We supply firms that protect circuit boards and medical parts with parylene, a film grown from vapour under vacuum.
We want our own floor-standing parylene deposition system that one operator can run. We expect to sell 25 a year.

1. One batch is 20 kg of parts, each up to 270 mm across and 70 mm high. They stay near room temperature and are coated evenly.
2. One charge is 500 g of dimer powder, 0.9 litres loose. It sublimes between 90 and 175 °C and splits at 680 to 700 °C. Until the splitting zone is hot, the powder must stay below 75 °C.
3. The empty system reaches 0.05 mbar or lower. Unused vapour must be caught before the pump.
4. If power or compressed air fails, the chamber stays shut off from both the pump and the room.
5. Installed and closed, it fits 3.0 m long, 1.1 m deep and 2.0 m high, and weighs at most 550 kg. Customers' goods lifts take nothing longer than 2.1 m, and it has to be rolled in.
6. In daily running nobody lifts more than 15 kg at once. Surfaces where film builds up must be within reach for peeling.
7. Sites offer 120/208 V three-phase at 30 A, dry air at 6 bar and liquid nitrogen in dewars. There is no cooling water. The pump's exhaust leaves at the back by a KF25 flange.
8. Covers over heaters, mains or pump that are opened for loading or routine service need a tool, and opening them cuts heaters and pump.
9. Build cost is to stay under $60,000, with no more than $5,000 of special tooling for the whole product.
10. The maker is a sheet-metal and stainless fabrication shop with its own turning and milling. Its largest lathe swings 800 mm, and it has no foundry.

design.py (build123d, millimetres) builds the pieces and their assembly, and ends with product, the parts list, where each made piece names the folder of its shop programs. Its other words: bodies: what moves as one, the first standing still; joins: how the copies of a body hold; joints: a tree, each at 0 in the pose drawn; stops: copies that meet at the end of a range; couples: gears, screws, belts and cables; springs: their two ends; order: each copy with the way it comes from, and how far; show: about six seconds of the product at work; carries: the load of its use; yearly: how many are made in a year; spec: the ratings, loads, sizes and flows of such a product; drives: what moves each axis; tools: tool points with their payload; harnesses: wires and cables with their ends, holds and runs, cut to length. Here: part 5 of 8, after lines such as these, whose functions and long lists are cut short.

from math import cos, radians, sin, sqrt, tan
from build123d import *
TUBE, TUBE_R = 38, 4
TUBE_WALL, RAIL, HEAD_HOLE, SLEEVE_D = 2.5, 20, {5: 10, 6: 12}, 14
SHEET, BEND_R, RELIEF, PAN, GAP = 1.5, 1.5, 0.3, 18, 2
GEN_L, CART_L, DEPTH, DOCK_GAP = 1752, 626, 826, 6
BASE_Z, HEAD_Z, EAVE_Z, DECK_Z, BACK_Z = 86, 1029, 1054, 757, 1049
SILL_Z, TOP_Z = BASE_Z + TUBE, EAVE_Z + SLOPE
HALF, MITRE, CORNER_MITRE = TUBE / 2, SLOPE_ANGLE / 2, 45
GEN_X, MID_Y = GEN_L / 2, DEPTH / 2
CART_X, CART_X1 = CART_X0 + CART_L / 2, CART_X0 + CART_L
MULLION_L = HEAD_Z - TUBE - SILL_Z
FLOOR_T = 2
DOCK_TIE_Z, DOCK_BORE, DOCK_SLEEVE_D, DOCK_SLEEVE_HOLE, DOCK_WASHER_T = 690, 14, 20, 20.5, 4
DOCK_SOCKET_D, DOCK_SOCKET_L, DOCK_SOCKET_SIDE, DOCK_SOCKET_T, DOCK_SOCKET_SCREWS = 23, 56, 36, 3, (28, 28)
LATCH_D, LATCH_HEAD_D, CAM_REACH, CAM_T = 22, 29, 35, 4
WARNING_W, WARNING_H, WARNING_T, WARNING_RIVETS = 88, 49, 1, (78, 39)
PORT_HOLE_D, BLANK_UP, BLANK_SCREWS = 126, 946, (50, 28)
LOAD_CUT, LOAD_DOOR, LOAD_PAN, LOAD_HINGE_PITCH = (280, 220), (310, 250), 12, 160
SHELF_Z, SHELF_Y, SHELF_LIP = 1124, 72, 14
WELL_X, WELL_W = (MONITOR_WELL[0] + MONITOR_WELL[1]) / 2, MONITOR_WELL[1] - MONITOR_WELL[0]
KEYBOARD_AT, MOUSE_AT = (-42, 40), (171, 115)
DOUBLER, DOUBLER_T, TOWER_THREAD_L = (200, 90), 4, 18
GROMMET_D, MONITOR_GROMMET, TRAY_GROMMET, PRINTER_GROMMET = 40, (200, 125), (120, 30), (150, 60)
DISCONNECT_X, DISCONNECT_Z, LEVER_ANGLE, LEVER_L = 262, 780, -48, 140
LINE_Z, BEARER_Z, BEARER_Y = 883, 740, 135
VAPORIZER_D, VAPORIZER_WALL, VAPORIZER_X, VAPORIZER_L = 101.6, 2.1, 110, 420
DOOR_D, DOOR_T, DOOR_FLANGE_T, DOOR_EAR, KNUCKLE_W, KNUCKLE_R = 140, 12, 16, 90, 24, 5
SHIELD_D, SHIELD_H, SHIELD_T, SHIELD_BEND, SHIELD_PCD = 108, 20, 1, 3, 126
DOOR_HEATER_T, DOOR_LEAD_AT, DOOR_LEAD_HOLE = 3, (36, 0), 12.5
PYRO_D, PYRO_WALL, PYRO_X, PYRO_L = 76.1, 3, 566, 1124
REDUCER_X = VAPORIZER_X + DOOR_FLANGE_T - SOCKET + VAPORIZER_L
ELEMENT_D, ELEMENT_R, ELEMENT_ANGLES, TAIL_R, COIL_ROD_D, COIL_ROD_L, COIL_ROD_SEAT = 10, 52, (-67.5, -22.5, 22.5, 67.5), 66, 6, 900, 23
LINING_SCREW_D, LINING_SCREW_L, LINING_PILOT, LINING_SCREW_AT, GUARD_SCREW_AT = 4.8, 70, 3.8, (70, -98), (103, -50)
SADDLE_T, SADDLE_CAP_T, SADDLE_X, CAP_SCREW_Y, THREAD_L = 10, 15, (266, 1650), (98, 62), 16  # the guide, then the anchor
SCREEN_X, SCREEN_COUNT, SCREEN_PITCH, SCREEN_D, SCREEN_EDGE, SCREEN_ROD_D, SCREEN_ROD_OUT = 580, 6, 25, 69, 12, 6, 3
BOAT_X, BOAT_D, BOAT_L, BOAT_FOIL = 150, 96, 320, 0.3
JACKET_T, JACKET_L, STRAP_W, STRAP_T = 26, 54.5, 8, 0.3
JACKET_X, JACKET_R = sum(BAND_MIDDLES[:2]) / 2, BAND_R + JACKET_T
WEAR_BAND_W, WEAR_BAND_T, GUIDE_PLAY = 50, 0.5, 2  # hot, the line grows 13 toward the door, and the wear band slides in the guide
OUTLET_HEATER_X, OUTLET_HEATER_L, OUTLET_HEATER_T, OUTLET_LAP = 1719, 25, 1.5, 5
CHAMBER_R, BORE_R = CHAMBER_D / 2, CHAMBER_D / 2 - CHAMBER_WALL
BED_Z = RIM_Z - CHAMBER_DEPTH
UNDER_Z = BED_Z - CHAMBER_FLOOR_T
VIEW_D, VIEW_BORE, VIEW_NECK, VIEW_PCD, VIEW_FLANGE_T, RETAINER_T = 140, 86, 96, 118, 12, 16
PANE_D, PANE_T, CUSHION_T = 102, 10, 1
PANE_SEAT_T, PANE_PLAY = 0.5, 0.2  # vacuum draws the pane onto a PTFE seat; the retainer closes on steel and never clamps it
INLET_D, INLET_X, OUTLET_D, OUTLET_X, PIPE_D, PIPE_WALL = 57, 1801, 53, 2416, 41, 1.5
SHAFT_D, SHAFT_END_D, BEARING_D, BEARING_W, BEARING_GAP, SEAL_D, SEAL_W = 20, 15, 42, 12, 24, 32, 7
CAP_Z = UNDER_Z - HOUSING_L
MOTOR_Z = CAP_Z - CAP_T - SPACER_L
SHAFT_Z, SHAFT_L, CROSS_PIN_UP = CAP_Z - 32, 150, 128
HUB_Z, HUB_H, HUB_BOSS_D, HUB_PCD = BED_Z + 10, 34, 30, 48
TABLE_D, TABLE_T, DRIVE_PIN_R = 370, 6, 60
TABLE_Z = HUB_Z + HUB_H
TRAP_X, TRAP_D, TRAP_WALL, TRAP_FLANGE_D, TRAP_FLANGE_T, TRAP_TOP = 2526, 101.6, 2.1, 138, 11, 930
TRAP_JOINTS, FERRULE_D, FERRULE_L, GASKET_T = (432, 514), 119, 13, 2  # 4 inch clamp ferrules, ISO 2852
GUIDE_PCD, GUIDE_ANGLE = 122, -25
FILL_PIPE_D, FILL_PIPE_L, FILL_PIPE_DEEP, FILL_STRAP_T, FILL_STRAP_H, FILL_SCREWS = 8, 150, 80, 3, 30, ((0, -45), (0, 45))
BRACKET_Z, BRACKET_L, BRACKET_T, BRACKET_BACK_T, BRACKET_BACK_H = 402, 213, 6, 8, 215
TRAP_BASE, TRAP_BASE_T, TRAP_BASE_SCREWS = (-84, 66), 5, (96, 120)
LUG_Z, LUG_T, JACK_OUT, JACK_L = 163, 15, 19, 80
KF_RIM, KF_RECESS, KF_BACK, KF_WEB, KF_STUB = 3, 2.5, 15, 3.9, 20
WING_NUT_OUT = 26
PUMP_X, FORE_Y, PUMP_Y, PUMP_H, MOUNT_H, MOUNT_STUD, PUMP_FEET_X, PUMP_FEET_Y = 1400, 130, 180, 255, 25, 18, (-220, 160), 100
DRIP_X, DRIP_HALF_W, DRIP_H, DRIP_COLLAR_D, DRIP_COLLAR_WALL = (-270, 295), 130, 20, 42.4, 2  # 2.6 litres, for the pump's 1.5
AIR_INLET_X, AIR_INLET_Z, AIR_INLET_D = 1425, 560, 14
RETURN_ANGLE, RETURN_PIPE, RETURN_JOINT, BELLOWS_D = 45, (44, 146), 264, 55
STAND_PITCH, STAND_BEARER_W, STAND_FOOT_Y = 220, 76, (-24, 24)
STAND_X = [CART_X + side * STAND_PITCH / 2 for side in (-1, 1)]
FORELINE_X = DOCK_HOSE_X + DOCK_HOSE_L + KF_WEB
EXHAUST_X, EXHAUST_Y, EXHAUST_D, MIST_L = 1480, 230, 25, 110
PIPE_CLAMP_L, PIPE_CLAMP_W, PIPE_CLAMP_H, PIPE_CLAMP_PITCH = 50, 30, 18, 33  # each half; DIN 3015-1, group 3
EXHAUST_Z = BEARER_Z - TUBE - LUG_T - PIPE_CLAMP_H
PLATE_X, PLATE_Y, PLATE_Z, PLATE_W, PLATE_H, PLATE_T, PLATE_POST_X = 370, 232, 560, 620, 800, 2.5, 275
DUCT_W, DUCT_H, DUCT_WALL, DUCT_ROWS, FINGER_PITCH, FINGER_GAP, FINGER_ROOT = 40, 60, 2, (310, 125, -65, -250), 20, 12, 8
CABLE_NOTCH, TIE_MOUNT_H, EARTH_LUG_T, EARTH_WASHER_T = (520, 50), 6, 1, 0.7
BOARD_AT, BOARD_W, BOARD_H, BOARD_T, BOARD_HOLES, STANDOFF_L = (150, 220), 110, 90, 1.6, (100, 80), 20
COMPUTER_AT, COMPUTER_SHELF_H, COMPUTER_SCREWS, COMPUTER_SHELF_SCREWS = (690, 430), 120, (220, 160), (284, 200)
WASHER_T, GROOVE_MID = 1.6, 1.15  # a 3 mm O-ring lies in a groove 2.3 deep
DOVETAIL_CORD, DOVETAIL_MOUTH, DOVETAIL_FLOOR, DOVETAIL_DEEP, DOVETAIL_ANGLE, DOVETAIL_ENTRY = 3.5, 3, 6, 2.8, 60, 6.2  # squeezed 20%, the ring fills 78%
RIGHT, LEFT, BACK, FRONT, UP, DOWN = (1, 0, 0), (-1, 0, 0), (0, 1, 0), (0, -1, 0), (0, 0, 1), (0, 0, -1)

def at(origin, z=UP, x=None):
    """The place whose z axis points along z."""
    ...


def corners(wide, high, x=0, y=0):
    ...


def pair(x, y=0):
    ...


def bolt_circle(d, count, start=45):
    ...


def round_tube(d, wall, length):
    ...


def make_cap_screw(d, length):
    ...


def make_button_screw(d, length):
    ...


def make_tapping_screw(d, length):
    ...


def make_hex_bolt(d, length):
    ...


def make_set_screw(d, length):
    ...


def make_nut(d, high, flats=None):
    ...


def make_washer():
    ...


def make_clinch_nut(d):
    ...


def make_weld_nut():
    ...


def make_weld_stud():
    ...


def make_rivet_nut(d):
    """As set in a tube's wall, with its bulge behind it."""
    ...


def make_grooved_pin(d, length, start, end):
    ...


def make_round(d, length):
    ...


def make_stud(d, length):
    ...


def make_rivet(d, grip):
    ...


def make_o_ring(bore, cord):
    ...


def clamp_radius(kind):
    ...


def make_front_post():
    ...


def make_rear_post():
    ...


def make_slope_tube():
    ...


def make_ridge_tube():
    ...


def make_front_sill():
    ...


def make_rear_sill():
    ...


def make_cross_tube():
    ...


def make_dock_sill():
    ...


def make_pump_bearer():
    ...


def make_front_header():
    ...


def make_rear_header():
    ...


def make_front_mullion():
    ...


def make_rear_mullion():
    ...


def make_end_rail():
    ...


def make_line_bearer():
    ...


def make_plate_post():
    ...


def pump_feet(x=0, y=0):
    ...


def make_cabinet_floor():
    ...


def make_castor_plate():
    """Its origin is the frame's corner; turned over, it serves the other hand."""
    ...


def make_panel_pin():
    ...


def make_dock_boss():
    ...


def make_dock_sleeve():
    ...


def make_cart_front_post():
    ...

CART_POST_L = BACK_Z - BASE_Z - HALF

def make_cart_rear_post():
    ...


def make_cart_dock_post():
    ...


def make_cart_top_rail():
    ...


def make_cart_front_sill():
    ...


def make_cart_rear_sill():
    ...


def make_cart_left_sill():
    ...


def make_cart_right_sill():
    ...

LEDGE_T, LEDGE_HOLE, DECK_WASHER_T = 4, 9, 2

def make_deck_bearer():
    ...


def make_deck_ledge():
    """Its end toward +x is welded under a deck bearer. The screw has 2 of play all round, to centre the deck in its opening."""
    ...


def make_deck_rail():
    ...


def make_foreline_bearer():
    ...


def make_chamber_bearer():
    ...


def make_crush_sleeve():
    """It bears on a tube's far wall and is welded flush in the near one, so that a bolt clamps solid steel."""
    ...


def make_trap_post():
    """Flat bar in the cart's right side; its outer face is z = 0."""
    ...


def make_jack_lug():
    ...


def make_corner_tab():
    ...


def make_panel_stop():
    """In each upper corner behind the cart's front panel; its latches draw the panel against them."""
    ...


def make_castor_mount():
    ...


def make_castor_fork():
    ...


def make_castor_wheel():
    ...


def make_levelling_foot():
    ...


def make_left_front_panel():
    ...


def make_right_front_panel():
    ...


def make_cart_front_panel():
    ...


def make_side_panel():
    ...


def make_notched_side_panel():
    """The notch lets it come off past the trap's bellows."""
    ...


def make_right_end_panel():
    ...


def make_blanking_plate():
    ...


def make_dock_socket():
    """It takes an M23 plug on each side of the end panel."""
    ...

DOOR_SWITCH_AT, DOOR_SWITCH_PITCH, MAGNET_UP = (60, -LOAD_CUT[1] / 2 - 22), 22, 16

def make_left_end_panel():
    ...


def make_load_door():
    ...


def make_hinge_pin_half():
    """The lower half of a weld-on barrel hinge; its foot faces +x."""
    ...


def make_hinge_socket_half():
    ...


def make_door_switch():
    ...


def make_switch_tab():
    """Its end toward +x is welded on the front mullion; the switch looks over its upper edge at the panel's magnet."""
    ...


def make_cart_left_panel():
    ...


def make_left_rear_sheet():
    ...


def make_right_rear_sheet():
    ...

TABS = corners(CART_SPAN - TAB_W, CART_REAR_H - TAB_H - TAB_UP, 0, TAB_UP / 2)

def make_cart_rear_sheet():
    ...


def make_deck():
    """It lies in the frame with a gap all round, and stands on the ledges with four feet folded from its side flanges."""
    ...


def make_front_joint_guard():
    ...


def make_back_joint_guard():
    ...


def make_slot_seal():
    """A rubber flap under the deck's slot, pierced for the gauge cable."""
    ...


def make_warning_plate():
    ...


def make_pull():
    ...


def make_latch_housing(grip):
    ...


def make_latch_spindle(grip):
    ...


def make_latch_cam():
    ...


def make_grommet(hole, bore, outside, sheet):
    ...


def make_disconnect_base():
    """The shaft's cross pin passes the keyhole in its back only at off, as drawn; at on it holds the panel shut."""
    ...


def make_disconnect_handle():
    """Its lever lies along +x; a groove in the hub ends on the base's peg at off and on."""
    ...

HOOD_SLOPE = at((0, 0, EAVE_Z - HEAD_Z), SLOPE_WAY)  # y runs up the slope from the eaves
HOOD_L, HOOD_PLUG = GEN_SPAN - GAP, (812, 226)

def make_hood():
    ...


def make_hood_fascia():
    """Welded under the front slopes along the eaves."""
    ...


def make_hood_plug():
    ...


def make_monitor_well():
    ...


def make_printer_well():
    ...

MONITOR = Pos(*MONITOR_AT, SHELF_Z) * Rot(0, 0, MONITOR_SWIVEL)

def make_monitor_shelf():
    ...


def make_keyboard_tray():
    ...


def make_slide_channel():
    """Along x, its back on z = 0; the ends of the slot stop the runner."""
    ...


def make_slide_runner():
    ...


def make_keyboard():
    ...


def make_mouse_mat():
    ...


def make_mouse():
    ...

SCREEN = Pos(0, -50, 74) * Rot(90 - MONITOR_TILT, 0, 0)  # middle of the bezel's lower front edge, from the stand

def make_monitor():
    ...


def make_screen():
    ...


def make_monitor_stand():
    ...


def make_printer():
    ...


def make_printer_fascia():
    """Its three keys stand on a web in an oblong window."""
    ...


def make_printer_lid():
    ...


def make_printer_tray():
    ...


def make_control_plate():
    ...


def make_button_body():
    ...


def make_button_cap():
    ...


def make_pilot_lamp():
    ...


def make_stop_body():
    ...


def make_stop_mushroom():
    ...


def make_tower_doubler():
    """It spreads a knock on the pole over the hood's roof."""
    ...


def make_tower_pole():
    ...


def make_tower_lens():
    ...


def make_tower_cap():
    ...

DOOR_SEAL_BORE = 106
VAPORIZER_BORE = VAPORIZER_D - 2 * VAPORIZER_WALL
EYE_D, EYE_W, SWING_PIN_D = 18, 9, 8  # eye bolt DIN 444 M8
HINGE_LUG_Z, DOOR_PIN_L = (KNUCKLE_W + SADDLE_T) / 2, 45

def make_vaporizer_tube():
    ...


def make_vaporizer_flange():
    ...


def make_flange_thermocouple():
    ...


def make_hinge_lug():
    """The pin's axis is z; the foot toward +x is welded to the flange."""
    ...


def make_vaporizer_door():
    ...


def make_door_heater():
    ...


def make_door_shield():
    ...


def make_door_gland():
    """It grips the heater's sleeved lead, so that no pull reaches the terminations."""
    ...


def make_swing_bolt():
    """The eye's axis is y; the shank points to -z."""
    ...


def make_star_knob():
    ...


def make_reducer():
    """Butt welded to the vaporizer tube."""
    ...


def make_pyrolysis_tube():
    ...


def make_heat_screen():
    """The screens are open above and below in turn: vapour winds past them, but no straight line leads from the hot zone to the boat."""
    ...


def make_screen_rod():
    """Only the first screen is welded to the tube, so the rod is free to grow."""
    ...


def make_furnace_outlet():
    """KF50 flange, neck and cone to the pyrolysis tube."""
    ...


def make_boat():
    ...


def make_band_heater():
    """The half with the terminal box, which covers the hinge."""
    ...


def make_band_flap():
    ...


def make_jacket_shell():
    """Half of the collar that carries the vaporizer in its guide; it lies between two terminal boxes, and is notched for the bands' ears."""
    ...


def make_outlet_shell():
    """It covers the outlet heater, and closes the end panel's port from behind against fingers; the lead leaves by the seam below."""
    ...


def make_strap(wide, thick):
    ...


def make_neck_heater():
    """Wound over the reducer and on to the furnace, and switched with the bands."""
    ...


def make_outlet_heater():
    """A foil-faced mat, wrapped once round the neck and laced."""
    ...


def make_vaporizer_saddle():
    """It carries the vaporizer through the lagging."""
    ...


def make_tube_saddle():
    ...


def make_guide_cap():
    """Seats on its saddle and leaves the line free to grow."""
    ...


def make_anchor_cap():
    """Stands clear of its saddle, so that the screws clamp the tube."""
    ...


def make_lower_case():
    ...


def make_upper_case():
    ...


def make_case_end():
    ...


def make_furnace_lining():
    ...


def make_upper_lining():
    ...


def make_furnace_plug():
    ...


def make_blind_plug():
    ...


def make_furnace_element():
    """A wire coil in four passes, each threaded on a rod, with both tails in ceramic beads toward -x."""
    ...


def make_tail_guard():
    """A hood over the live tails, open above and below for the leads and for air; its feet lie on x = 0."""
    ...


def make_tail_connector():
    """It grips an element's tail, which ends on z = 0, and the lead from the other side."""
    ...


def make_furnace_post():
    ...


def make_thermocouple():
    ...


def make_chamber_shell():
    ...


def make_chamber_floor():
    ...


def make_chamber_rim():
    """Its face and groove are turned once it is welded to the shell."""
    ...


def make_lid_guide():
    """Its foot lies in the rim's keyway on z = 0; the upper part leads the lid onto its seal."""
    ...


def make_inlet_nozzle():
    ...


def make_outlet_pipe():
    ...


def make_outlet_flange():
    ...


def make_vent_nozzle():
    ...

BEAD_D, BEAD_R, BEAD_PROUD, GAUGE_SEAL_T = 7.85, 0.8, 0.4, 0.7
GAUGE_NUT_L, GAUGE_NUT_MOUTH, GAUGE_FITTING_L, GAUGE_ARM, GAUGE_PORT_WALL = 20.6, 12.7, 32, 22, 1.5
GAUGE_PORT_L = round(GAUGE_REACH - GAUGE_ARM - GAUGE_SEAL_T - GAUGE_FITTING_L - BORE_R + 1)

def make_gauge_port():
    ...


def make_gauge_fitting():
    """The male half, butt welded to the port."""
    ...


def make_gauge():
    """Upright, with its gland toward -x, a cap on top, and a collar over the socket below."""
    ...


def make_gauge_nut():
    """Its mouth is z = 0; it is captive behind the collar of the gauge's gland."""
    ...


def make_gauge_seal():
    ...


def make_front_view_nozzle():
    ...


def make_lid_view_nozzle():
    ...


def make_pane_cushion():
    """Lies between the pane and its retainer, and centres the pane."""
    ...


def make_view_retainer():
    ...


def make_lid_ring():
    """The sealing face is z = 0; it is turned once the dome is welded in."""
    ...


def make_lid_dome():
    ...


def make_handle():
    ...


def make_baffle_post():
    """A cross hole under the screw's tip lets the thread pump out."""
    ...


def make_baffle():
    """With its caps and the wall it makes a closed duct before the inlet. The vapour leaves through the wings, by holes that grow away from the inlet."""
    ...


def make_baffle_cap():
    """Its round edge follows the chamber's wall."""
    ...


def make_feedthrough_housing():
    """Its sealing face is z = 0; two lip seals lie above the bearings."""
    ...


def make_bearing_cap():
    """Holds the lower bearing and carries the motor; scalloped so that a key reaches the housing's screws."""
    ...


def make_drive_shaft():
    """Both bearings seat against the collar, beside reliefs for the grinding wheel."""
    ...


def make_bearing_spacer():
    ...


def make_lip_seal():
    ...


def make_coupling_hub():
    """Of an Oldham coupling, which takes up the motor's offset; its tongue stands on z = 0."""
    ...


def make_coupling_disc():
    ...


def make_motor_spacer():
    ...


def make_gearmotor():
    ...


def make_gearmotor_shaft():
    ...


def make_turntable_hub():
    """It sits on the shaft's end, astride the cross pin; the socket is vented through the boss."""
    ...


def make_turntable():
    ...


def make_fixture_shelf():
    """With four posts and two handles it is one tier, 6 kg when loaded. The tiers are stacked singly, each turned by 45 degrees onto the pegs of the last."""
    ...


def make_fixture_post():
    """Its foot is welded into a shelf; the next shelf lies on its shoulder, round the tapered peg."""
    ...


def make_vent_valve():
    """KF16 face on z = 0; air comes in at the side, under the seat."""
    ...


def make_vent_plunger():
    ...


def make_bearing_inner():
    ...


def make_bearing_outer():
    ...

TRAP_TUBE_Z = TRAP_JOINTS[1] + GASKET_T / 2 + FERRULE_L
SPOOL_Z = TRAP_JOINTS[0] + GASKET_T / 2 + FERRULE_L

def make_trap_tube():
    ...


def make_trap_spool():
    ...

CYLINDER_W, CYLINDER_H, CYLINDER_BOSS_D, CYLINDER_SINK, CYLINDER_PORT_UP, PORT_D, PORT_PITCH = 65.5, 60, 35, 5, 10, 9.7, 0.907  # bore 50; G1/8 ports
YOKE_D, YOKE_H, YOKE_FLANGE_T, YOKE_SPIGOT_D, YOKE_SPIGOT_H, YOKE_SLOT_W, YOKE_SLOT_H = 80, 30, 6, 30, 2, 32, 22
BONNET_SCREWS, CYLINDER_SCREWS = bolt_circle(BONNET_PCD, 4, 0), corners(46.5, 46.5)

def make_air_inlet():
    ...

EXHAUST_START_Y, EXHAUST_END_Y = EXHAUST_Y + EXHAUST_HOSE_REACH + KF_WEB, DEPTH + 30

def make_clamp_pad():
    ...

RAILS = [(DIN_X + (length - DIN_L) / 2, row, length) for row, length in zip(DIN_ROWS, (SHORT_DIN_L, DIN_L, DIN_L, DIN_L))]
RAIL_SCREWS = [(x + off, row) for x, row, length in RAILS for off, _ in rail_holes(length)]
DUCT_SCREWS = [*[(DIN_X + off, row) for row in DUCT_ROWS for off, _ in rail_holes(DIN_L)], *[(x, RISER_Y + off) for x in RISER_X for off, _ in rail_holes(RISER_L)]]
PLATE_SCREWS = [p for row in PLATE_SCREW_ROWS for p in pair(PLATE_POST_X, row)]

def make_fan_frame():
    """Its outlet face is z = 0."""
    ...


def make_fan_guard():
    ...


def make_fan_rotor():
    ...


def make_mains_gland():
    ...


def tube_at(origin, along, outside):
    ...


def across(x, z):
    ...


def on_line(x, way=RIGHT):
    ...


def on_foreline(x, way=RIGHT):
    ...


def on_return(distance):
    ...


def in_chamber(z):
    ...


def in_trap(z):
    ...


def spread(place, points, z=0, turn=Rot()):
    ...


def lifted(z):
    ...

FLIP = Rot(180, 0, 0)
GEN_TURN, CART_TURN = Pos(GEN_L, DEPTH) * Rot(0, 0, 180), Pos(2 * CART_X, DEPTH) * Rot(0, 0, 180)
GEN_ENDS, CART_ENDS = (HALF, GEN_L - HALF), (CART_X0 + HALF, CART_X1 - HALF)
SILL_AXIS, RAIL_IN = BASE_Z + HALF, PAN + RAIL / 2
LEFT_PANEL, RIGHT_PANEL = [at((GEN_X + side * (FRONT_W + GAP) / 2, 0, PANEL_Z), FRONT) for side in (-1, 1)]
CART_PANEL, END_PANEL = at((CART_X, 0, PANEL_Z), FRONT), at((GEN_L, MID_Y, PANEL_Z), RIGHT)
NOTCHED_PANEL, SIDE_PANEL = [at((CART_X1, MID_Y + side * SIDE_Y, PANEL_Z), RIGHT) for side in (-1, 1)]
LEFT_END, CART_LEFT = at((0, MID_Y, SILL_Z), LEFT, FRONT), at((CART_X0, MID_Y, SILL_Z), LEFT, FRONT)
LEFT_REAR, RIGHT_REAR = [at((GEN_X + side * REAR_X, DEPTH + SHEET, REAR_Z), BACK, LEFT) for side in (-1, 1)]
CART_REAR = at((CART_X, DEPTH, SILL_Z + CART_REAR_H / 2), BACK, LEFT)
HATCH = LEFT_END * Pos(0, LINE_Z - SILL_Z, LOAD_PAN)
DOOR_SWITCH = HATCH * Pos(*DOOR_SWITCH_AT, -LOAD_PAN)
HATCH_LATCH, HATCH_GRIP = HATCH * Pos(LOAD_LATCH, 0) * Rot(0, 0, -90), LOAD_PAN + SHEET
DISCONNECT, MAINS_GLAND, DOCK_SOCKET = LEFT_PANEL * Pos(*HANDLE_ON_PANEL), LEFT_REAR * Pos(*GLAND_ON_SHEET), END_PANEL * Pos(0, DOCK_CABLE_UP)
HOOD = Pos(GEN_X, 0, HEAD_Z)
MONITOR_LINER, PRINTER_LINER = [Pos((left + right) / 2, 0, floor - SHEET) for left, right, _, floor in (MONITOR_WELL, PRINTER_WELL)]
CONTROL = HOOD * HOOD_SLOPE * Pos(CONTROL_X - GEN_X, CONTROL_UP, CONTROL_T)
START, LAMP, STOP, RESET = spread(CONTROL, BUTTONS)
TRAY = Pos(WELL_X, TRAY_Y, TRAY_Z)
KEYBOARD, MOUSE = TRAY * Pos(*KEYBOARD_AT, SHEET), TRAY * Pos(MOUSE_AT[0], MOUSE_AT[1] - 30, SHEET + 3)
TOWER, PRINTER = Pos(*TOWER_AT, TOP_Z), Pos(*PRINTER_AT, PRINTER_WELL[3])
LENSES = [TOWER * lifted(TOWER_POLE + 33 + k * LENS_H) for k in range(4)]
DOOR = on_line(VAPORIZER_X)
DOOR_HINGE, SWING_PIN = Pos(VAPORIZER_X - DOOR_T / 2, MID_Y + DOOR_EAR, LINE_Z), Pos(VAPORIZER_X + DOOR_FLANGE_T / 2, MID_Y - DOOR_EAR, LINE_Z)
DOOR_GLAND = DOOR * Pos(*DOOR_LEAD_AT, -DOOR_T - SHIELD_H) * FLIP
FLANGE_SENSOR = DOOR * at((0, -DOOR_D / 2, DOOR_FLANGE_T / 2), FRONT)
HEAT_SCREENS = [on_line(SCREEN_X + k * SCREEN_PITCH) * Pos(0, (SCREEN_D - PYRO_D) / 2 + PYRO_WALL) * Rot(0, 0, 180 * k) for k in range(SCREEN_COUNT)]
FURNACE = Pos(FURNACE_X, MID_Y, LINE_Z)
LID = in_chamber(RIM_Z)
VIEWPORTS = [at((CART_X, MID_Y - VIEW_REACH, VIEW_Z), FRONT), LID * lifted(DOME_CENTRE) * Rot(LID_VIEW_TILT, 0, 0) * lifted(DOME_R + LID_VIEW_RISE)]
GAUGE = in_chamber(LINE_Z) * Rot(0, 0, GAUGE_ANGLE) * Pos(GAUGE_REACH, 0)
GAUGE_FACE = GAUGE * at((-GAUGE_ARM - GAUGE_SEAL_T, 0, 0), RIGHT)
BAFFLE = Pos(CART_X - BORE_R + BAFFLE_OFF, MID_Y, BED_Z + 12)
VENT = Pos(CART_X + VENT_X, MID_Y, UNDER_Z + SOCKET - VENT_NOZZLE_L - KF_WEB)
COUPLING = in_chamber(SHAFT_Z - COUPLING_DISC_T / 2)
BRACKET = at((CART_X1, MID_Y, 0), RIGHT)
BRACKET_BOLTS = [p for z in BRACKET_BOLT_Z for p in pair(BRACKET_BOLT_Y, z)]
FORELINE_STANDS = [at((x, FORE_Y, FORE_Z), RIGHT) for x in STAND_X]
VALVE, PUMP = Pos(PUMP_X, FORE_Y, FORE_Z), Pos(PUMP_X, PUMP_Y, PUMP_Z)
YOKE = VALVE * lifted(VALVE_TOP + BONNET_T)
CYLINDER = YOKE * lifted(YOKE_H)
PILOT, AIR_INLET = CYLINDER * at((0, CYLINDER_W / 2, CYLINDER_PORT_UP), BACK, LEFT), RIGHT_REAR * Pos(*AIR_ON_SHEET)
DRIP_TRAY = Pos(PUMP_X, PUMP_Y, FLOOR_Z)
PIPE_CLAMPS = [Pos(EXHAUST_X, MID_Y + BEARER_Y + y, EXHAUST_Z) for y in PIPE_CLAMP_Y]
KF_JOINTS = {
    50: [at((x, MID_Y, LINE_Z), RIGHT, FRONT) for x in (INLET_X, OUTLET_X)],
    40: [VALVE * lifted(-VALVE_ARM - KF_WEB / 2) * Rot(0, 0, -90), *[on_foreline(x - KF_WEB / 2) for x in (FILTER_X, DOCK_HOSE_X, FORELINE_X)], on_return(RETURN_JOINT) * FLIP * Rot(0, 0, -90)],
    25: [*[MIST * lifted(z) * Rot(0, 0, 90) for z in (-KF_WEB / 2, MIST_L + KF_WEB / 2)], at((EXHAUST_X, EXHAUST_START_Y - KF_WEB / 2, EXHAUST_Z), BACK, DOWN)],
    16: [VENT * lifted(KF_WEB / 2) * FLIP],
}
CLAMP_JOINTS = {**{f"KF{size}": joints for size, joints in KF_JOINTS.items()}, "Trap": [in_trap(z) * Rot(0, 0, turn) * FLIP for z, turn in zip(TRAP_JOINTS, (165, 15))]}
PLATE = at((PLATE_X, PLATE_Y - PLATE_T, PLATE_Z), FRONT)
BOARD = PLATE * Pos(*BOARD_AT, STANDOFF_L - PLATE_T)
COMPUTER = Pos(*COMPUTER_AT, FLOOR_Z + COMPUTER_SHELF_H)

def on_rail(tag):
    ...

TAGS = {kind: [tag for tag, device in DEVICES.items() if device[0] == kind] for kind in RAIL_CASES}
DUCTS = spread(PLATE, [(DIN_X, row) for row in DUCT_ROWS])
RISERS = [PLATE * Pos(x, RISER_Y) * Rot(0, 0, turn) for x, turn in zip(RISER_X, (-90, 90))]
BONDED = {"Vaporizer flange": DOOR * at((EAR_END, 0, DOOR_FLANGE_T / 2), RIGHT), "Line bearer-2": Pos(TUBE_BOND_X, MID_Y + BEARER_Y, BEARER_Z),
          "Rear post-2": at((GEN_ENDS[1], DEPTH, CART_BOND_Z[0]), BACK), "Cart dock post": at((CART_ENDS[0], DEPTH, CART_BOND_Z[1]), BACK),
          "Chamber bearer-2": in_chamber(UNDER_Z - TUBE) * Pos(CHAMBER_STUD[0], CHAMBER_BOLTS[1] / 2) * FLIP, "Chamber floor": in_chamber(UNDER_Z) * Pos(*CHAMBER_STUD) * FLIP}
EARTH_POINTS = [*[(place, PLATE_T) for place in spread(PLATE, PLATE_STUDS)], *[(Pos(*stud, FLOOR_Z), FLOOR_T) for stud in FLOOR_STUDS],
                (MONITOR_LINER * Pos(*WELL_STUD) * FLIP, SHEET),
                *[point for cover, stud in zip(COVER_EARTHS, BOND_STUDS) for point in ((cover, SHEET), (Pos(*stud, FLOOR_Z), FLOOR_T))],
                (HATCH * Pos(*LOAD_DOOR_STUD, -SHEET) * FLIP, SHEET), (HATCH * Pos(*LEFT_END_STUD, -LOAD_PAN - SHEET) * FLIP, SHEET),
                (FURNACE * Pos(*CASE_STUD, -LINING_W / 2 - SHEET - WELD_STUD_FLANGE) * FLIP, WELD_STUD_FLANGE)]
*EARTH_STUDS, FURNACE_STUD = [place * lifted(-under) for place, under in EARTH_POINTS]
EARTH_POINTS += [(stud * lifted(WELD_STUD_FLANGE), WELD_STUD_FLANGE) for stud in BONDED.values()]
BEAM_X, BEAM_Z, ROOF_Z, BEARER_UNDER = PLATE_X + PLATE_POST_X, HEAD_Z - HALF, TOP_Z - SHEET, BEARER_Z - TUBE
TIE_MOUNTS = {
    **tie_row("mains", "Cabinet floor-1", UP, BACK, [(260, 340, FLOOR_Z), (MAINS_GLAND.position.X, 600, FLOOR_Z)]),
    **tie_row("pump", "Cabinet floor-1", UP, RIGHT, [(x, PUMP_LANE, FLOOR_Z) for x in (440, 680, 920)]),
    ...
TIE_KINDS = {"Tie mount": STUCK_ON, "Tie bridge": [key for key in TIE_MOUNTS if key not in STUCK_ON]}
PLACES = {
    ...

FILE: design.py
    "Ferrule": [in_trap(SPOOL_Z - FERRULE_L) * FLIP, in_trap(TRAP_JOINTS[1] - GASKET_T / 2), in_trap(TRAP_TUBE_Z - FERRULE_L) * FLIP],
    "Trap gasket": [in_trap(z) for z in TRAP_JOINTS],
    "Guide pin": spread(in_trap(TRAP_TOP - TRAP_FLANGE_T), bolt_circle(GUIDE_PCD, 2, GUIDE_ANGLE)),
    "Fill strap screw": spread(in_trap(TRAP_TOP + TRAP_FLANGE_T), FILL_SCREWS, FILL_STRAP_T),
    "Trap base screw": spread(in_trap(BRACKET_Z), corners(*TRAP_BASE_SCREWS), TRAP_BASE_T),
    "Bracket washer": spread(BRACKET, BRACKET_BOLTS, BRACKET_BACK_T),
    "Bracket bolt": spread(BRACKET, BRACKET_BOLTS, BRACKET_BACK_T + WASHER_T),
    "Foreline flange": [on_foreline(FORELINE_X, LEFT), on_return(RETURN_JOINT + KF_WEB / 2) * FLIP],
    "Foreline stand": FORELINE_STANDS,
    "Foreline cap": FORELINE_STANDS,
    "Foreline stand screw": [Pos(x, FORE_Y + y, UNDER_Z - TUBE_WALL) * FLIP for x in STAND_X for y in STAND_FOOT_Y],
    "Exhaust flange": [at((EXHAUST_X, EXHAUST_START_Y, EXHAUST_Z), FRONT), at((EXHAUST_X, EXHAUST_END_Y, EXHAUST_Z), BACK)],
    "Pipe clamp": [clamp * turn for clamp in PIPE_CLAMPS for turn in (Rot(), FLIP)],
    "Pipe clamp screw": [p for clamp in PIPE_CLAMPS for p in spread(clamp * FLIP, pair(PIPE_CLAMP_PITCH / 2), PIPE_CLAMP_H)],
    "Bonnet screw": spread(YOKE, BONNET_SCREWS, YOKE_FLANGE_T),
    "Cylinder screw": spread(CYLINDER, CYLINDER_SCREWS, CYLINDER_H - CYLINDER_SINK),
    "Drip tray end": spread(DRIP_TRAY, [(DRIP_X[0] - SHEET, 0), (DRIP_X[1], 0)]),
    "Drip collar": spread(DRIP_TRAY, pump_feet(), SHEET),
    "Pump mount": spread(PUMP, pump_feet(), -MOUNT_H),
    "Pump screw": spread(PUMP, pump_feet(), 8),
    **{f"KF{size} {part}": joints for size, joints in KF_JOINTS.items() for part in ("ring", "seal")},
    **{f"{kind} clamp {half}": joints for kind, joints in CLAMP_JOINTS.items() for half in ("back", "front")},
    "Wing nut": [place * at((clamp_radius(kind) + 7, -WING_NUT_OUT, 0), FRONT, UP) for kind, joints in CLAMP_JOINTS.items() for place in joints],

    "Plate screw": spread(PLATE, PLATE_SCREWS),
    "DIN rail": spread(PLATE, [rail[:2] for rail in RAILS[1:]]),
    "Wire duct": DUCTS,
    "Riser duct": RISERS,
    "Duct lid": [duct * lifted(DUCT_H) for duct in DUCTS],
    "Riser lid": [riser * lifted(DUCT_H) for riser in RISERS],
    "Rail screw": [*spread(PLATE, RAIL_SCREWS, 1), *spread(PLATE, DUCT_SCREWS, DUCT_WALL)],
    **{kind: [on_rail(tag) for tag in tags] for kind, tags in TAGS.items()},
    "Earth stud": EARTH_STUDS,
    "Bond stud": list(BONDED.values()),
    "Earth washer": [place * lifted(EARTH_LUG_T) for place, _ in EARTH_POINTS],
    "Earth nut": [place * lifted(EARTH_LUG_T + EARTH_WASHER_T) for place, _ in EARTH_POINTS],
    **{kind: [TIE_MOUNTS[key][1] for key in keys] for kind, keys in TIE_KINDS.items()},
    "Board standoff": spread(BOARD, corners(*BOARD_HOLES), -STANDOFF_L),
    "Board screw": spread(BOARD, corners(*BOARD_HOLES), BOARD_T),
    "Shelf screw": spread(COMPUTER, corners(*COMPUTER_SHELF_SCREWS), SHEET - COMPUTER_SHELF_H),
    "Computer nut": spread(COMPUTER, corners(*COMPUTER_SCREWS), -SHEET, FLIP),
    "Computer screw": spread(COMPUTER, corners(*COMPUTER_SCREWS), 2),
}


def under(screws, depth, turn=Rot()):
    return [screw * lifted(-depth) * turn for screw in PLACES[screws]]


# Nuts and sleeves, on the axes of their screws
PLACES |= {
    "Sheet rivet nut": under("Rear sheet screw", SHEET)[:-len(TABS)],
    "Deck washer": under("Deck screw", DECK_WASHER_T),
    "Deck nut": under("Deck screw", DECK_WASHER_T + LEDGE_T + SHEET, FLIP),
    "Joint guard nut": under("Joint guard screw", 2 * SHEET, FLIP),
    "Bearer rivet nut": [*under("Plate screw", PLATE_T), *under("Pump mount", SHEET + FLOOR_T)],
    "End panel nut": [*under("Blanking screw", 2 * SHEET, FLIP), *under("Dock socket screw", DOCK_SOCKET_T + SHEET, FLIP)],
    "Shelf nut": under("Shelf screw", SHEET + FLOOR_T, FLIP),
    "Crush sleeve": under("Chamber bolt", WASHER_T, FLIP),
    "Dock washer": under("Dock bolt", DOCK_WASHER_T),
    "Dock sleeve": under("Dock bolt", DOCK_WASHER_T, FLIP),
}


def placed(name, piece):
    return [place * piece for place in PLACES[name]]


if __name__ == "__main__":
    assembly = Compound(children=[
        *placed("Front post", make_front_post()),  # Front post
        *placed("Rear post", make_rear_post()),  # Rear post
        *placed("Slope tube", make_slope_tube()),  # Slope tube
        *placed("Ridge tube", make_ridge_tube()),  # Ridge tube
        Pos(GEN_X, HALF, SILL_AXIS) * make_front_sill(),  # Front sill-1
        GEN_TURN * Pos(GEN_X, HALF, SILL_AXIS) * make_rear_sill(),  # Rear sill-1
        *placed("Cross tube", make_cross_tube()),  # Cross tube
        across(GEN_ENDS[1], SILL_AXIS) * make_dock_sill(),  # Dock sill-1
        *placed("Pump bearer", make_pump_bearer()),  # Pump bearer
        Pos(GEN_X, RAIL_IN, BEAM_Z) * make_front_header(),  # Front header-1
        GEN_TURN * Pos(GEN_X, HALF, BEAM_Z) * make_rear_header(),  # Rear header-1
        at((GEN_X, RAIL_IN, SILL_Z + MULLION_L / 2), BACK, UP) * make_front_mullion(),  # Front mullion-1
        at((GEN_X, DEPTH - RAIL / 2, SILL_Z + MULLION_L / 2), BACK, UP) * make_rear_mullion(),  # Rear mullion-1
        *placed("End rail", make_end_rail()),  # End rail
        *placed("Line bearer", make_line_bearer()),  # Line bearer
        *placed("Plate post", make_plate_post()),  # Plate post
        Pos(GEN_X, MID_Y, SILL_Z) * make_cabinet_floor(),  # Cabinet floor-1
        *placed("Castor plate", make_castor_plate()),  # Castor plate
        *placed("Panel pin", make_panel_pin()),  # Panel pin
        *placed("Dock boss", make_dock_boss()),  # Dock boss
        PIPE_CLAMPS[0] * lifted(PIPE_CLAMP_H) * make_clamp_pad(),  # Clamp pad-1
        *placed("Switch tab", make_switch_tab()),  # Switch tab

        *placed("Cart front post", make_cart_front_post()),  # Cart front post
        tube_at((CART_ENDS[0], DEPTH - HALF, BASE_Z + CART_POST_L / 2), UP, LEFT) * make_cart_dock_post(),  # Cart dock post-1
        tube_at((CART_ENDS[1], DEPTH - HALF, BASE_Z + CART_POST_L / 2), UP, RIGHT) * make_cart_rear_post(),  # Cart rear post-1
        *placed("Cart top rail", make_cart_top_rail()),  # Cart top rail
        Pos(CART_X, HALF, SILL_AXIS) * make_cart_front_sill(),  # Cart front sill-1
        CART_TURN * Pos(CART_X, HALF, SILL_AXIS) * make_cart_rear_sill(),  # Cart rear sill-1
        across(CART_ENDS[0], SILL_AXIS) * make_cart_left_sill(),  # Cart left sill-1
        across(CART_ENDS[1], SILL_AXIS) * make_cart_right_sill(),  # Cart right sill-1
        *placed("Deck bearer", make_deck_bearer()),  # Deck bearer
        Pos(CART_X, DEPTH - HALF - SHEET, DECK_Z - HALF) * make_deck_rail(),  # Deck rail-1
        *placed("Chamber bearer", make_chamber_bearer()),  # Chamber bearer
        Pos(CART_X, FORE_Y, UNDER_Z - HALF) * make_foreline_bearer(),  # Foreline bearer-1
        BRACKET * Pos(0, SILL_Z) * make_trap_post(),  # Trap post-1
        Pos(CART_X1, MID_Y, LUG_Z) * make_jack_lug(),  # Jack lug-1
        *placed("Corner tab", make_corner_tab()),  # Corner tab
        *placed("Panel stop", make_panel_stop()),  # Panel stop
        *placed("Deck ledge", make_deck_ledge()),  # Deck ledge
        *placed("Dock bolt", make_hex_bolt(8, 55)),  # Dock bolt
        *placed("Dock washer", round_tube(23, 7.3, DOCK_WASHER_T)),  # Dock washer
        *placed("Dock sleeve", make_dock_sleeve()),  # Dock sleeve
        *placed("Crush sleeve", make_crush_sleeve()),  # Crush sleeve

        *placed("Castor mount", make_castor_mount()),  # Castor mount
        *placed("Castor fork", make_castor_fork()),  # Castor fork
        *placed("Castor wheel", make_castor_wheel()),  # Castor wheel
        *placed("Castor bolt", make_hex_bolt(6, 10)),  # Castor bolt
        *placed("Levelling foot", make_levelling_foot()),  # Levelling foot
        *placed("Foot lock nut", make_nut(12, 6)),  # Foot lock nut

        LEFT_PANEL * make_left_front_panel(),  # Left front panel-1
        RIGHT_PANEL * make_right_front_panel(),  # Right front panel-1
        CART_PANEL * make_cart_front_panel(),  # Cart front panel-1
        NOTCHED_PANEL * make_notched_side_panel(),  # Notched side panel-1
        SIDE_PANEL * make_side_panel(),  # Side panel-1
        END_PANEL * make_right_end_panel(),  # Right end panel-1
        LEFT_END * make_left_end_panel(),  # Left end panel-1
        CART_LEFT * make_cart_left_panel(),  # Cart left panel-1
        LEFT_REAR * make_left_rear_sheet(),  # Left rear sheet-1
        RIGHT_REAR * make_right_rear_sheet(),  # Right rear sheet-1
        CART_REAR * make_cart_rear_sheet(),  # Cart rear sheet-1
        *placed("Rear sheet screw", make_button_screw(5, 16)),  # Rear sheet screw
        in_chamber(DECK_Z) * make_deck(),  # Deck-1
        *placed("Deck screw", make_button_screw(5, 16)),  # Deck screw
        *placed("Deck washer", round_tube(15, 4.85, DECK_WASHER_T)),  # Deck washer
        *placed("Deck nut", make_clinch_nut(5)),  # Deck nut
        in_chamber(DECK_Z) * make_front_joint_guard(),  # Front joint guard-1
        in_chamber(DECK_Z) * make_back_joint_guard(),  # Back joint guard-1
        *placed("Joint guard screw", make_button_screw(5, 8)),  # Joint guard screw
        *placed("Joint guard nut", make_clinch_nut(5)),  # Joint guard nut
        *placed("Sheet rivet nut", make_rivet_nut(5)),  # Sheet rivet nut
        GAUGE * lifted(DECK_Z - SHEET - LINE_Z) * make_slot_seal(),  # Slot seal-1
        *placed("Pull", make_pull()),  # Pull
        *placed("Latch housing", make_latch_housing(TUBE)),  # Latch housing
        *placed("Latch spindle", make_latch_spindle(TUBE)),  # Latch spindle
        HATCH_LATCH * make_latch_housing(HATCH_GRIP),  # Door latch housing-1
        HATCH_LATCH * make_latch_spindle(HATCH_GRIP),  # Door latch spindle-1
        *placed("Latch nut", make_nut(LATCH_D, 5, 27)),  # Latch nut
        *placed("Latch cam", make_latch_cam()),  # Latch cam
        *placed("Cam screw", make_button_screw(5, 8)),  # Cam screw
        *placed("Warning plate", make_warning_plate()),  # Warning plate
        *placed("Plate rivet", make_rivet(3, WARNING_T + SHEET)),  # Plate rivet
        END_PANEL * Pos(0, BLANK_UP) * make_blanking_plate(),  # Blanking plate-1
        *placed("Blanking screw", make_button_screw(3, 6)),  # Blanking screw
        DOCK_SOCKET * make_dock_socket(),  # Dock socket-1
        *placed("Dock socket screw", make_button_screw(3, 6)),  # Dock socket screw
        *placed("End panel nut", make_clinch_nut(3)),  # End panel nut
        HATCH * make_load_door(),  # Load door-1
        *placed("Hinge pin half", make_hinge_pin_half()),  # Hinge pin half
        *placed("Hinge socket half", make_hinge_socket_half()),  # Hinge socket half
        *placed("Door switch", make_door_switch()),  # Door switch
        *placed("Door switch screw", make_button_screw(4, 8)),  # Door switch screw
        DOOR_SWITCH * Pos(0, MAGNET_UP, LOAD_PAN - SHEET) * FLIP * make_round(10, 8),  # Door magnet-1
        *placed("Panel magnet", make_round(10, 12)),  # Panel magnet
        DISCONNECT * make_disconnect_base(),  # Disconnect base-1
        DISCONNECT * Rot(0, 0, LEVER_ANGLE) * make_disconnect_handle(),  # Disconnect handle-1
        *placed("Disconnect screw", make_button_screw(4, 10)),  # Disconnect screw
        *placed("Fan frame", make_fan_frame()),  # Fan frame
        *placed("Fan rotor", make_fan_rotor()),  # Fan rotor
        *placed("Fan screw", make_button_screw(4, 10)),  # Fan screw
        *placed("Fan guard", make_fan_guard()),  # Fan guard
        *placed("Guard screw", make_button_screw(4, 10)),  # Guard screw
        MAINS_GLAND * make_mains_gland(),  # Mains gland-1
        MAINS_GLAND * lifted(-SHEET) * FLIP * make_nut(32, 6, 41),  # Gland nut-1
        AIR_INLET * make_air_inlet(),  # Air inlet-1
        AIR_INLET * lifted(-SHEET) * FLIP * make_nut(AIR_INLET_D, 4, 17),  # Air inlet nut-1

        HOOD * make_hood(),  # Hood-1
        HOOD * make_hood_fascia(),  # Hood fascia-1
        MONITOR_LINER * make_monitor_well(),  # Monitor well-1
        PRINTER_LINER * make_printer_well(),  # Printer well-1
        Pos(WELL_X, 0, SHELF_Z) * make_monitor_shelf(),  # Monitor shelf-1
        *placed("Hood nut", make_clinch_nut(5)),  # Hood nut
        *placed("Hood screw", make_cap_screw(5, 10)),  # Hood screw
        HOOD * HOOD_SLOPE * Pos(*HOOD_PLUG) * make_hood_plug(),  # Hood plug-1
        *placed("Grommet", make_grommet(GROMMET_D, 32, 46, SHEET)),  # Grommet
        *placed("Slide channel", make_slide_channel()),  # Slide channel
        *placed("Slide runner", make_slide_runner()),  # Slide runner
        *placed("Slide screw", make_button_screw(4, 6)),  # Slide screw
        TRAY * make_keyboard_tray(),  # Keyboard tray-1
        *placed("Tray screw", make_button_screw(4, 6)),  # Tray screw
        KEYBOARD * make_keyboard(),  # Keyboard-1
        TRAY * Pos(*MOUSE_AT, SHEET) * make_mouse_mat(),  # Mouse mat-1
        MOUSE * make_mouse(),  # Mouse-1
        MONITOR * make_monitor_stand(),  # Monitor stand-1
        MONITOR * SCREEN * make_monitor(),  # Monitor-1
        MONITOR * SCREEN * make_screen(),  # Screen-1
        *placed("Stand screw", make_button_screw(4, 10)),  # Stand screw
        PRINTER * make_printer(),  # Printer-1
        PRINTER * make_printer_fascia(),  # Printer fascia-1
        PRINTER * make_printer_lid(),  # Printer lid-1
        PRINTER * make_printer_tray(),  # Printer tray-1
        CONTROL * make_control_plate(),  # Control plate-1
        *placed("Control stud", make_stud(4, 10)),  # Control stud
        *placed("Control nut", make_nut(4, 3.2)),  # Control nut
        *placed("Button body", make_button_body()),  # Button body
        START * make_button_cap(),  # Start button-1
        RESET * make_button_cap(),  # Reset button-1
        LAMP * make_pilot_lamp(),  # Pilot lamp-1
        STOP * make_stop_body(),  # Stop body-1
        STOP * make_stop_mushroom(),  # Stop mushroom-1
        *placed("Button nut", make_nut(22, 5, 27)),  # Button nut
        TOWER * make_tower_pole(),  # Tower pole-1
        TOWER * lifted(-SHEET - DOUBLER_T) * make_tower_doubler(),  # Tower doubler-1
        LENSES[0] * make_tower_lens(),  # Green lens-1
        LENSES[1] * make_tower_lens(),  # Amber lens-1
        LENSES[2] * make_tower_lens(),  # Red lens-1
        LENSES[3] * make_tower_cap(),  # Tower cap-1
        TOWER * lifted(-SHEET - DOUBLER_T) * FLIP * make_nut(12, 6),  # Tower nut-1

        DOOR * make_vaporizer_flange(),  # Vaporizer flange-1
        on_line(REDUCER_X - VAPORIZER_L) * make_vaporizer_tube(),  # Vaporizer tube-1
        on_line(REDUCER_X) * make_reducer(),  # Reducer-1
        on_line(PYRO_X) * make_pyrolysis_tube(),  # Pyrolysis tube-1
        *placed("Heat screen", make_heat_screen()),  # Heat screen
        HEAT_SCREENS[0] * lifted(-SCREEN_ROD_OUT) * make_screen_rod(),  # Screen rod-1
        on_line(INLET_X - KF_WEB / 2) * make_furnace_outlet(),  # Furnace outlet-1
        *placed("Hinge lug", make_hinge_lug()),  # Hinge lug
        DOOR_HINGE * lifted(-DOOR_PIN_L / 2) * make_grooved_pin(6, DOOR_PIN_L, 35, DOOR_PIN_L),  # Door pin-1
        SWING_PIN * lifted(-DOOR_PIN_L / 2) * make_grooved_pin(SWING_PIN_D, DOOR_PIN_L, 35, DOOR_PIN_L),  # Swing pin-1
        DOOR * lifted(DOVETAIL_DEEP / 2) * make_o_ring(DOOR_SEAL_BORE, DOVETAIL_CORD),  # Door seal-1
        DOOR * make_vaporizer_door(),  # Vaporizer door-1
        DOOR * lifted(-DOOR_T) * make_door_heater(),  # Door heater-1
        DOOR * lifted(-DOOR_T - DOOR_HEATER_T) * FLIP * make_button_screw(4, 8),  # Door heater screw-1
        DOOR * lifted(-DOOR_T) * make_door_shield(),  # Door shield-1
        *placed("Shield screw", make_button_screw(4, 6)),  # Shield screw
        DOOR_GLAND * make_door_gland(),  # Door gland-1
        DOOR_GLAND * lifted(-SHIELD_T) * FLIP * make_nut(12, 2.8, 15),  # Door gland nut-1
        at(SWING_PIN.position, RIGHT) * make_swing_bolt(),  # Swing bolt-1
        DOOR * Pos(-DOOR_EAR, 0, -DOOR_T) * FLIP * make_star_knob(),  # Star knob-1
        on_line(BOAT_X) * Pos(0, (BOAT_D - VAPORIZER_BORE) / 2) * make_boat(),  # Boat-1
        *placed("Band heater", make_band_heater()),  # Band heater
        *placed("Band flap", make_band_flap()),  # Band flap
        *placed("Band screw", make_cap_screw(4, 16)),  # Band screw
        *placed("Jacket shell", make_jacket_shell()),  # Jacket shell
        *placed("Outlet shell", make_outlet_shell()),  # Outlet shell
        on_line(OUTLET_HEATER_X - STRAP_W / 2) * make_strap(STRAP_W, STRAP_T),  # Jacket strap-1
        on_line(JACKET_X - WEAR_BAND_W / 2) * make_strap(WEAR_BAND_W, WEAR_BAND_T),  # Wear band-1
        on_line(REDUCER_X) * make_neck_heater(),  # Neck heater-1
        on_line(OUTLET_HEATER_X) * make_outlet_heater(),  # Outlet heater-1
        on_line(SADDLE_X[0]) * make_vaporizer_saddle(),  # Vaporizer saddle-1
        on_line(SADDLE_X[-1]) * make_tube_saddle(),  # Tube saddle-1

        on_line(SADDLE_X[0]) * make_guide_cap(),  # Guide cap-1
        on_line(SADDLE_X[-1]) * make_anchor_cap(),  # Anchor cap-1
        *placed("Saddle cap screw", make_cap_screw(6, 25)),  # Saddle cap screw
        *placed("Bearer screw", make_cap_screw(6, 16)),  # Bearer screw
        FURNACE * make_lower_case(),  # Lower case-1
        FURNACE * FLIP * make_upper_case(),  # Upper case-1
        *placed("Case end", make_case_end()),  # Case end
        FURNACE * make_furnace_lining(),  # Furnace lining-1
        FURNACE * FLIP * make_upper_lining(),  # Upper lining-1
        *placed("Furnace plug", make_furnace_plug()),  # Furnace plug
        *placed("Blind plug", make_blind_plug()),  # Blind plug
        *placed("Lining screw", make_tapping_screw(LINING_SCREW_D, LINING_SCREW_L)),  # Lining screw
        *placed("Furnace element", make_furnace_element()),  # Furnace element
        *placed("Coil rod", make_round(COIL_ROD_D, COIL_ROD_L)),  # Coil rod
        *placed("Tail connector", make_tail_connector()),  # Tail connector
        *placed("Tail guard", make_tail_guard()),  # Tail guard
        *placed("Tail guard screw", make_tapping_screw(LINING_SCREW_D, LINING_SCREW_L)),  # Tail guard screw
        *placed("Furnace post", make_furnace_post()),  # Furnace post
        *placed("Furnace screw", make_cap_screw(6, 16)),  # Furnace screw
        *placed("Thermocouple nut", make_weld_nut()),  # Thermocouple nut
        FURNACE_STUD * make_weld_stud(),  # Furnace earth stud-1
        *placed("Thermocouple", make_thermocouple()),  # Thermocouple
        FLANGE_SENSOR * make_flange_thermocouple(),  # Flange thermocouple-1

        in_chamber(BED_Z) * make_chamber_shell(),  # Chamber shell-1
        in_chamber(BED_Z) * make_chamber_floor(),  # Chamber floor-1
        LID * make_chamber_rim(),  # Chamber rim-1
        on_line(INLET_X + KF_WEB / 2, LEFT) * make_inlet_nozzle(),  # Inlet nozzle-1
        on_line(CART_X + BORE_R - 2) * make_outlet_pipe(),  # Outlet pipe-1
        on_line(OUTLET_X - KF_WEB / 2) * make_outlet_flange(),  # Outlet flange-1
        VENT * lifted(KF_WEB) * FLIP * make_vent_nozzle(),  # Vent nozzle-1
        GAUGE_FACE * lifted(-GAUGE_FITTING_L - GAUGE_PORT_L) * make_gauge_port(),  # Gauge port-1
        GAUGE_FACE * make_gauge_fitting(),  # Gauge fitting-1
        VIEWPORTS[0] * make_front_view_nozzle(),  # Front view nozzle-1
        *placed("Chamber washer", make_washer()),  # Chamber washer
        *placed("Chamber bolt", make_hex_bolt(8, 50)),  # Chamber bolt
        VENT * make_vent_valve(),  # Vent valve-1
        VENT * make_vent_plunger(),  # Vent plunger-1
        GAUGE * make_gauge(),  # Gauge-1
        GAUGE_FACE * lifted(GAUGE_SEAL_T - GAUGE_NUT_MOUTH) * make_gauge_nut(),  # Gauge nut-1
        GAUGE_FACE * make_gauge_seal(),  # Gauge seal-1
        LID * lifted(-2) * make_o_ring(450, 5.3),  # Lid seal-1
        *placed("Lid guide", make_lid_guide()),  # Lid guide
        *placed("Lid guide screw", make_button_screw(5, 16)),  # Lid guide screw
        LID * make_lid_ring(),  # Lid ring-1
        LID * make_lid_dome(),  # Lid dome-1
        VIEWPORTS[1] * make_lid_view_nozzle(),  # Lid view nozzle-1
        *placed("Handle", make_handle()),  # Handle
        *placed("View seal", make_o_ring(92, 3)),  # View seal
        *placed("Pane seat", round_tube(VIEW_BORE + 6, 3, PANE_SEAT_T)),  # Pane seat
        *placed("View pane", make_round(PANE_D, PANE_T)),  # View pane
        *placed("Pane cushion", make_pane_cushion()),  # Pane cushion
        *placed("View retainer", make_view_retainer()),  # View retainer
        *placed("View screw", make_cap_screw(5, 20)),  # View screw
        *placed("Baffle post", make_baffle_post()),  # Baffle post
        BAFFLE * make_baffle(),  # Baffle-1
        *placed("Baffle cap", make_baffle_cap()),  # Baffle cap
        *placed("Baffle screw", make_button_screw(5, 10)),  # Baffle screw

        in_chamber(UNDER_Z) * make_feedthrough_housing(),  # Feedthrough housing-1
        in_chamber(UNDER_Z - GROOVE_MID) * make_o_ring(48, 3),  # Housing seal-1
        *placed("Housing screw", make_cap_screw(6, 20)),  # Housing screw
        *placed("Lip seal", make_lip_seal()),  # Lip seal
        *placed("Bearing inner", make_bearing_inner()),  # Bearing inner
        *placed("Bearing outer", make_bearing_outer()),  # Bearing outer
        in_chamber(CAP_Z + BEARING_W) * make_bearing_spacer(),  # Bearing spacer-1
        in_chamber(CAP_Z) * make_bearing_cap(),  # Bearing cap-1
        *placed("Bearing cap screw", make_cap_screw(4, 16)),  # Bearing cap screw
        in_chamber(SHAFT_Z) * make_drive_shaft(),  # Drive shaft-1
        in_chamber(SHAFT_Z + CROSS_PIN_UP) * at((-18, 0, 0), RIGHT) * make_grooved_pin(6, 36, 12, 24),  # Cross pin-1
        *placed("Coupling hub", make_coupling_hub()),  # Coupling hub
        COUPLING * make_coupling_disc(),  # Coupling disc-1
        *placed("Coupling screw", make_set_screw(6, 8)),  # Coupling screw
        *placed("Motor spacer", make_motor_spacer()),  # Motor spacer
        in_chamber(MOTOR_Z) * make_gearmotor(),  # Gearmotor-1
        in_chamber(MOTOR_Z) * make_gearmotor_shaft(),  # Gearmotor shaft-1
        *placed("Motor screw", make_cap_screw(6, 120)),  # Motor screw
        in_chamber(HUB_Z) * make_turntable_hub(),  # Turntable hub-1
        in_chamber(TABLE_Z) * make_turntable(),  # Turntable-1
        *placed("Turntable screw", make_cap_screw(5, 16)),  # Turntable screw
        in_chamber(TABLE_Z) * Pos(DRIVE_PIN_R, 0) * make_grooved_pin(6, 16, 0, TABLE_T),  # Drive pin-1
        *placed("Fixture shelf", make_fixture_shelf()),  # Fixture shelf
        *placed("Fixture post", make_fixture_post()),  # Fixture post

        in_trap(TRAP_TUBE_Z) * make_trap_tube(),  # Trap tube-1
        in_trap(SPOOL_Z) * Rot(0, 0, RETURN_ANGLE) * make_trap_spool(),  # Trap spool-1
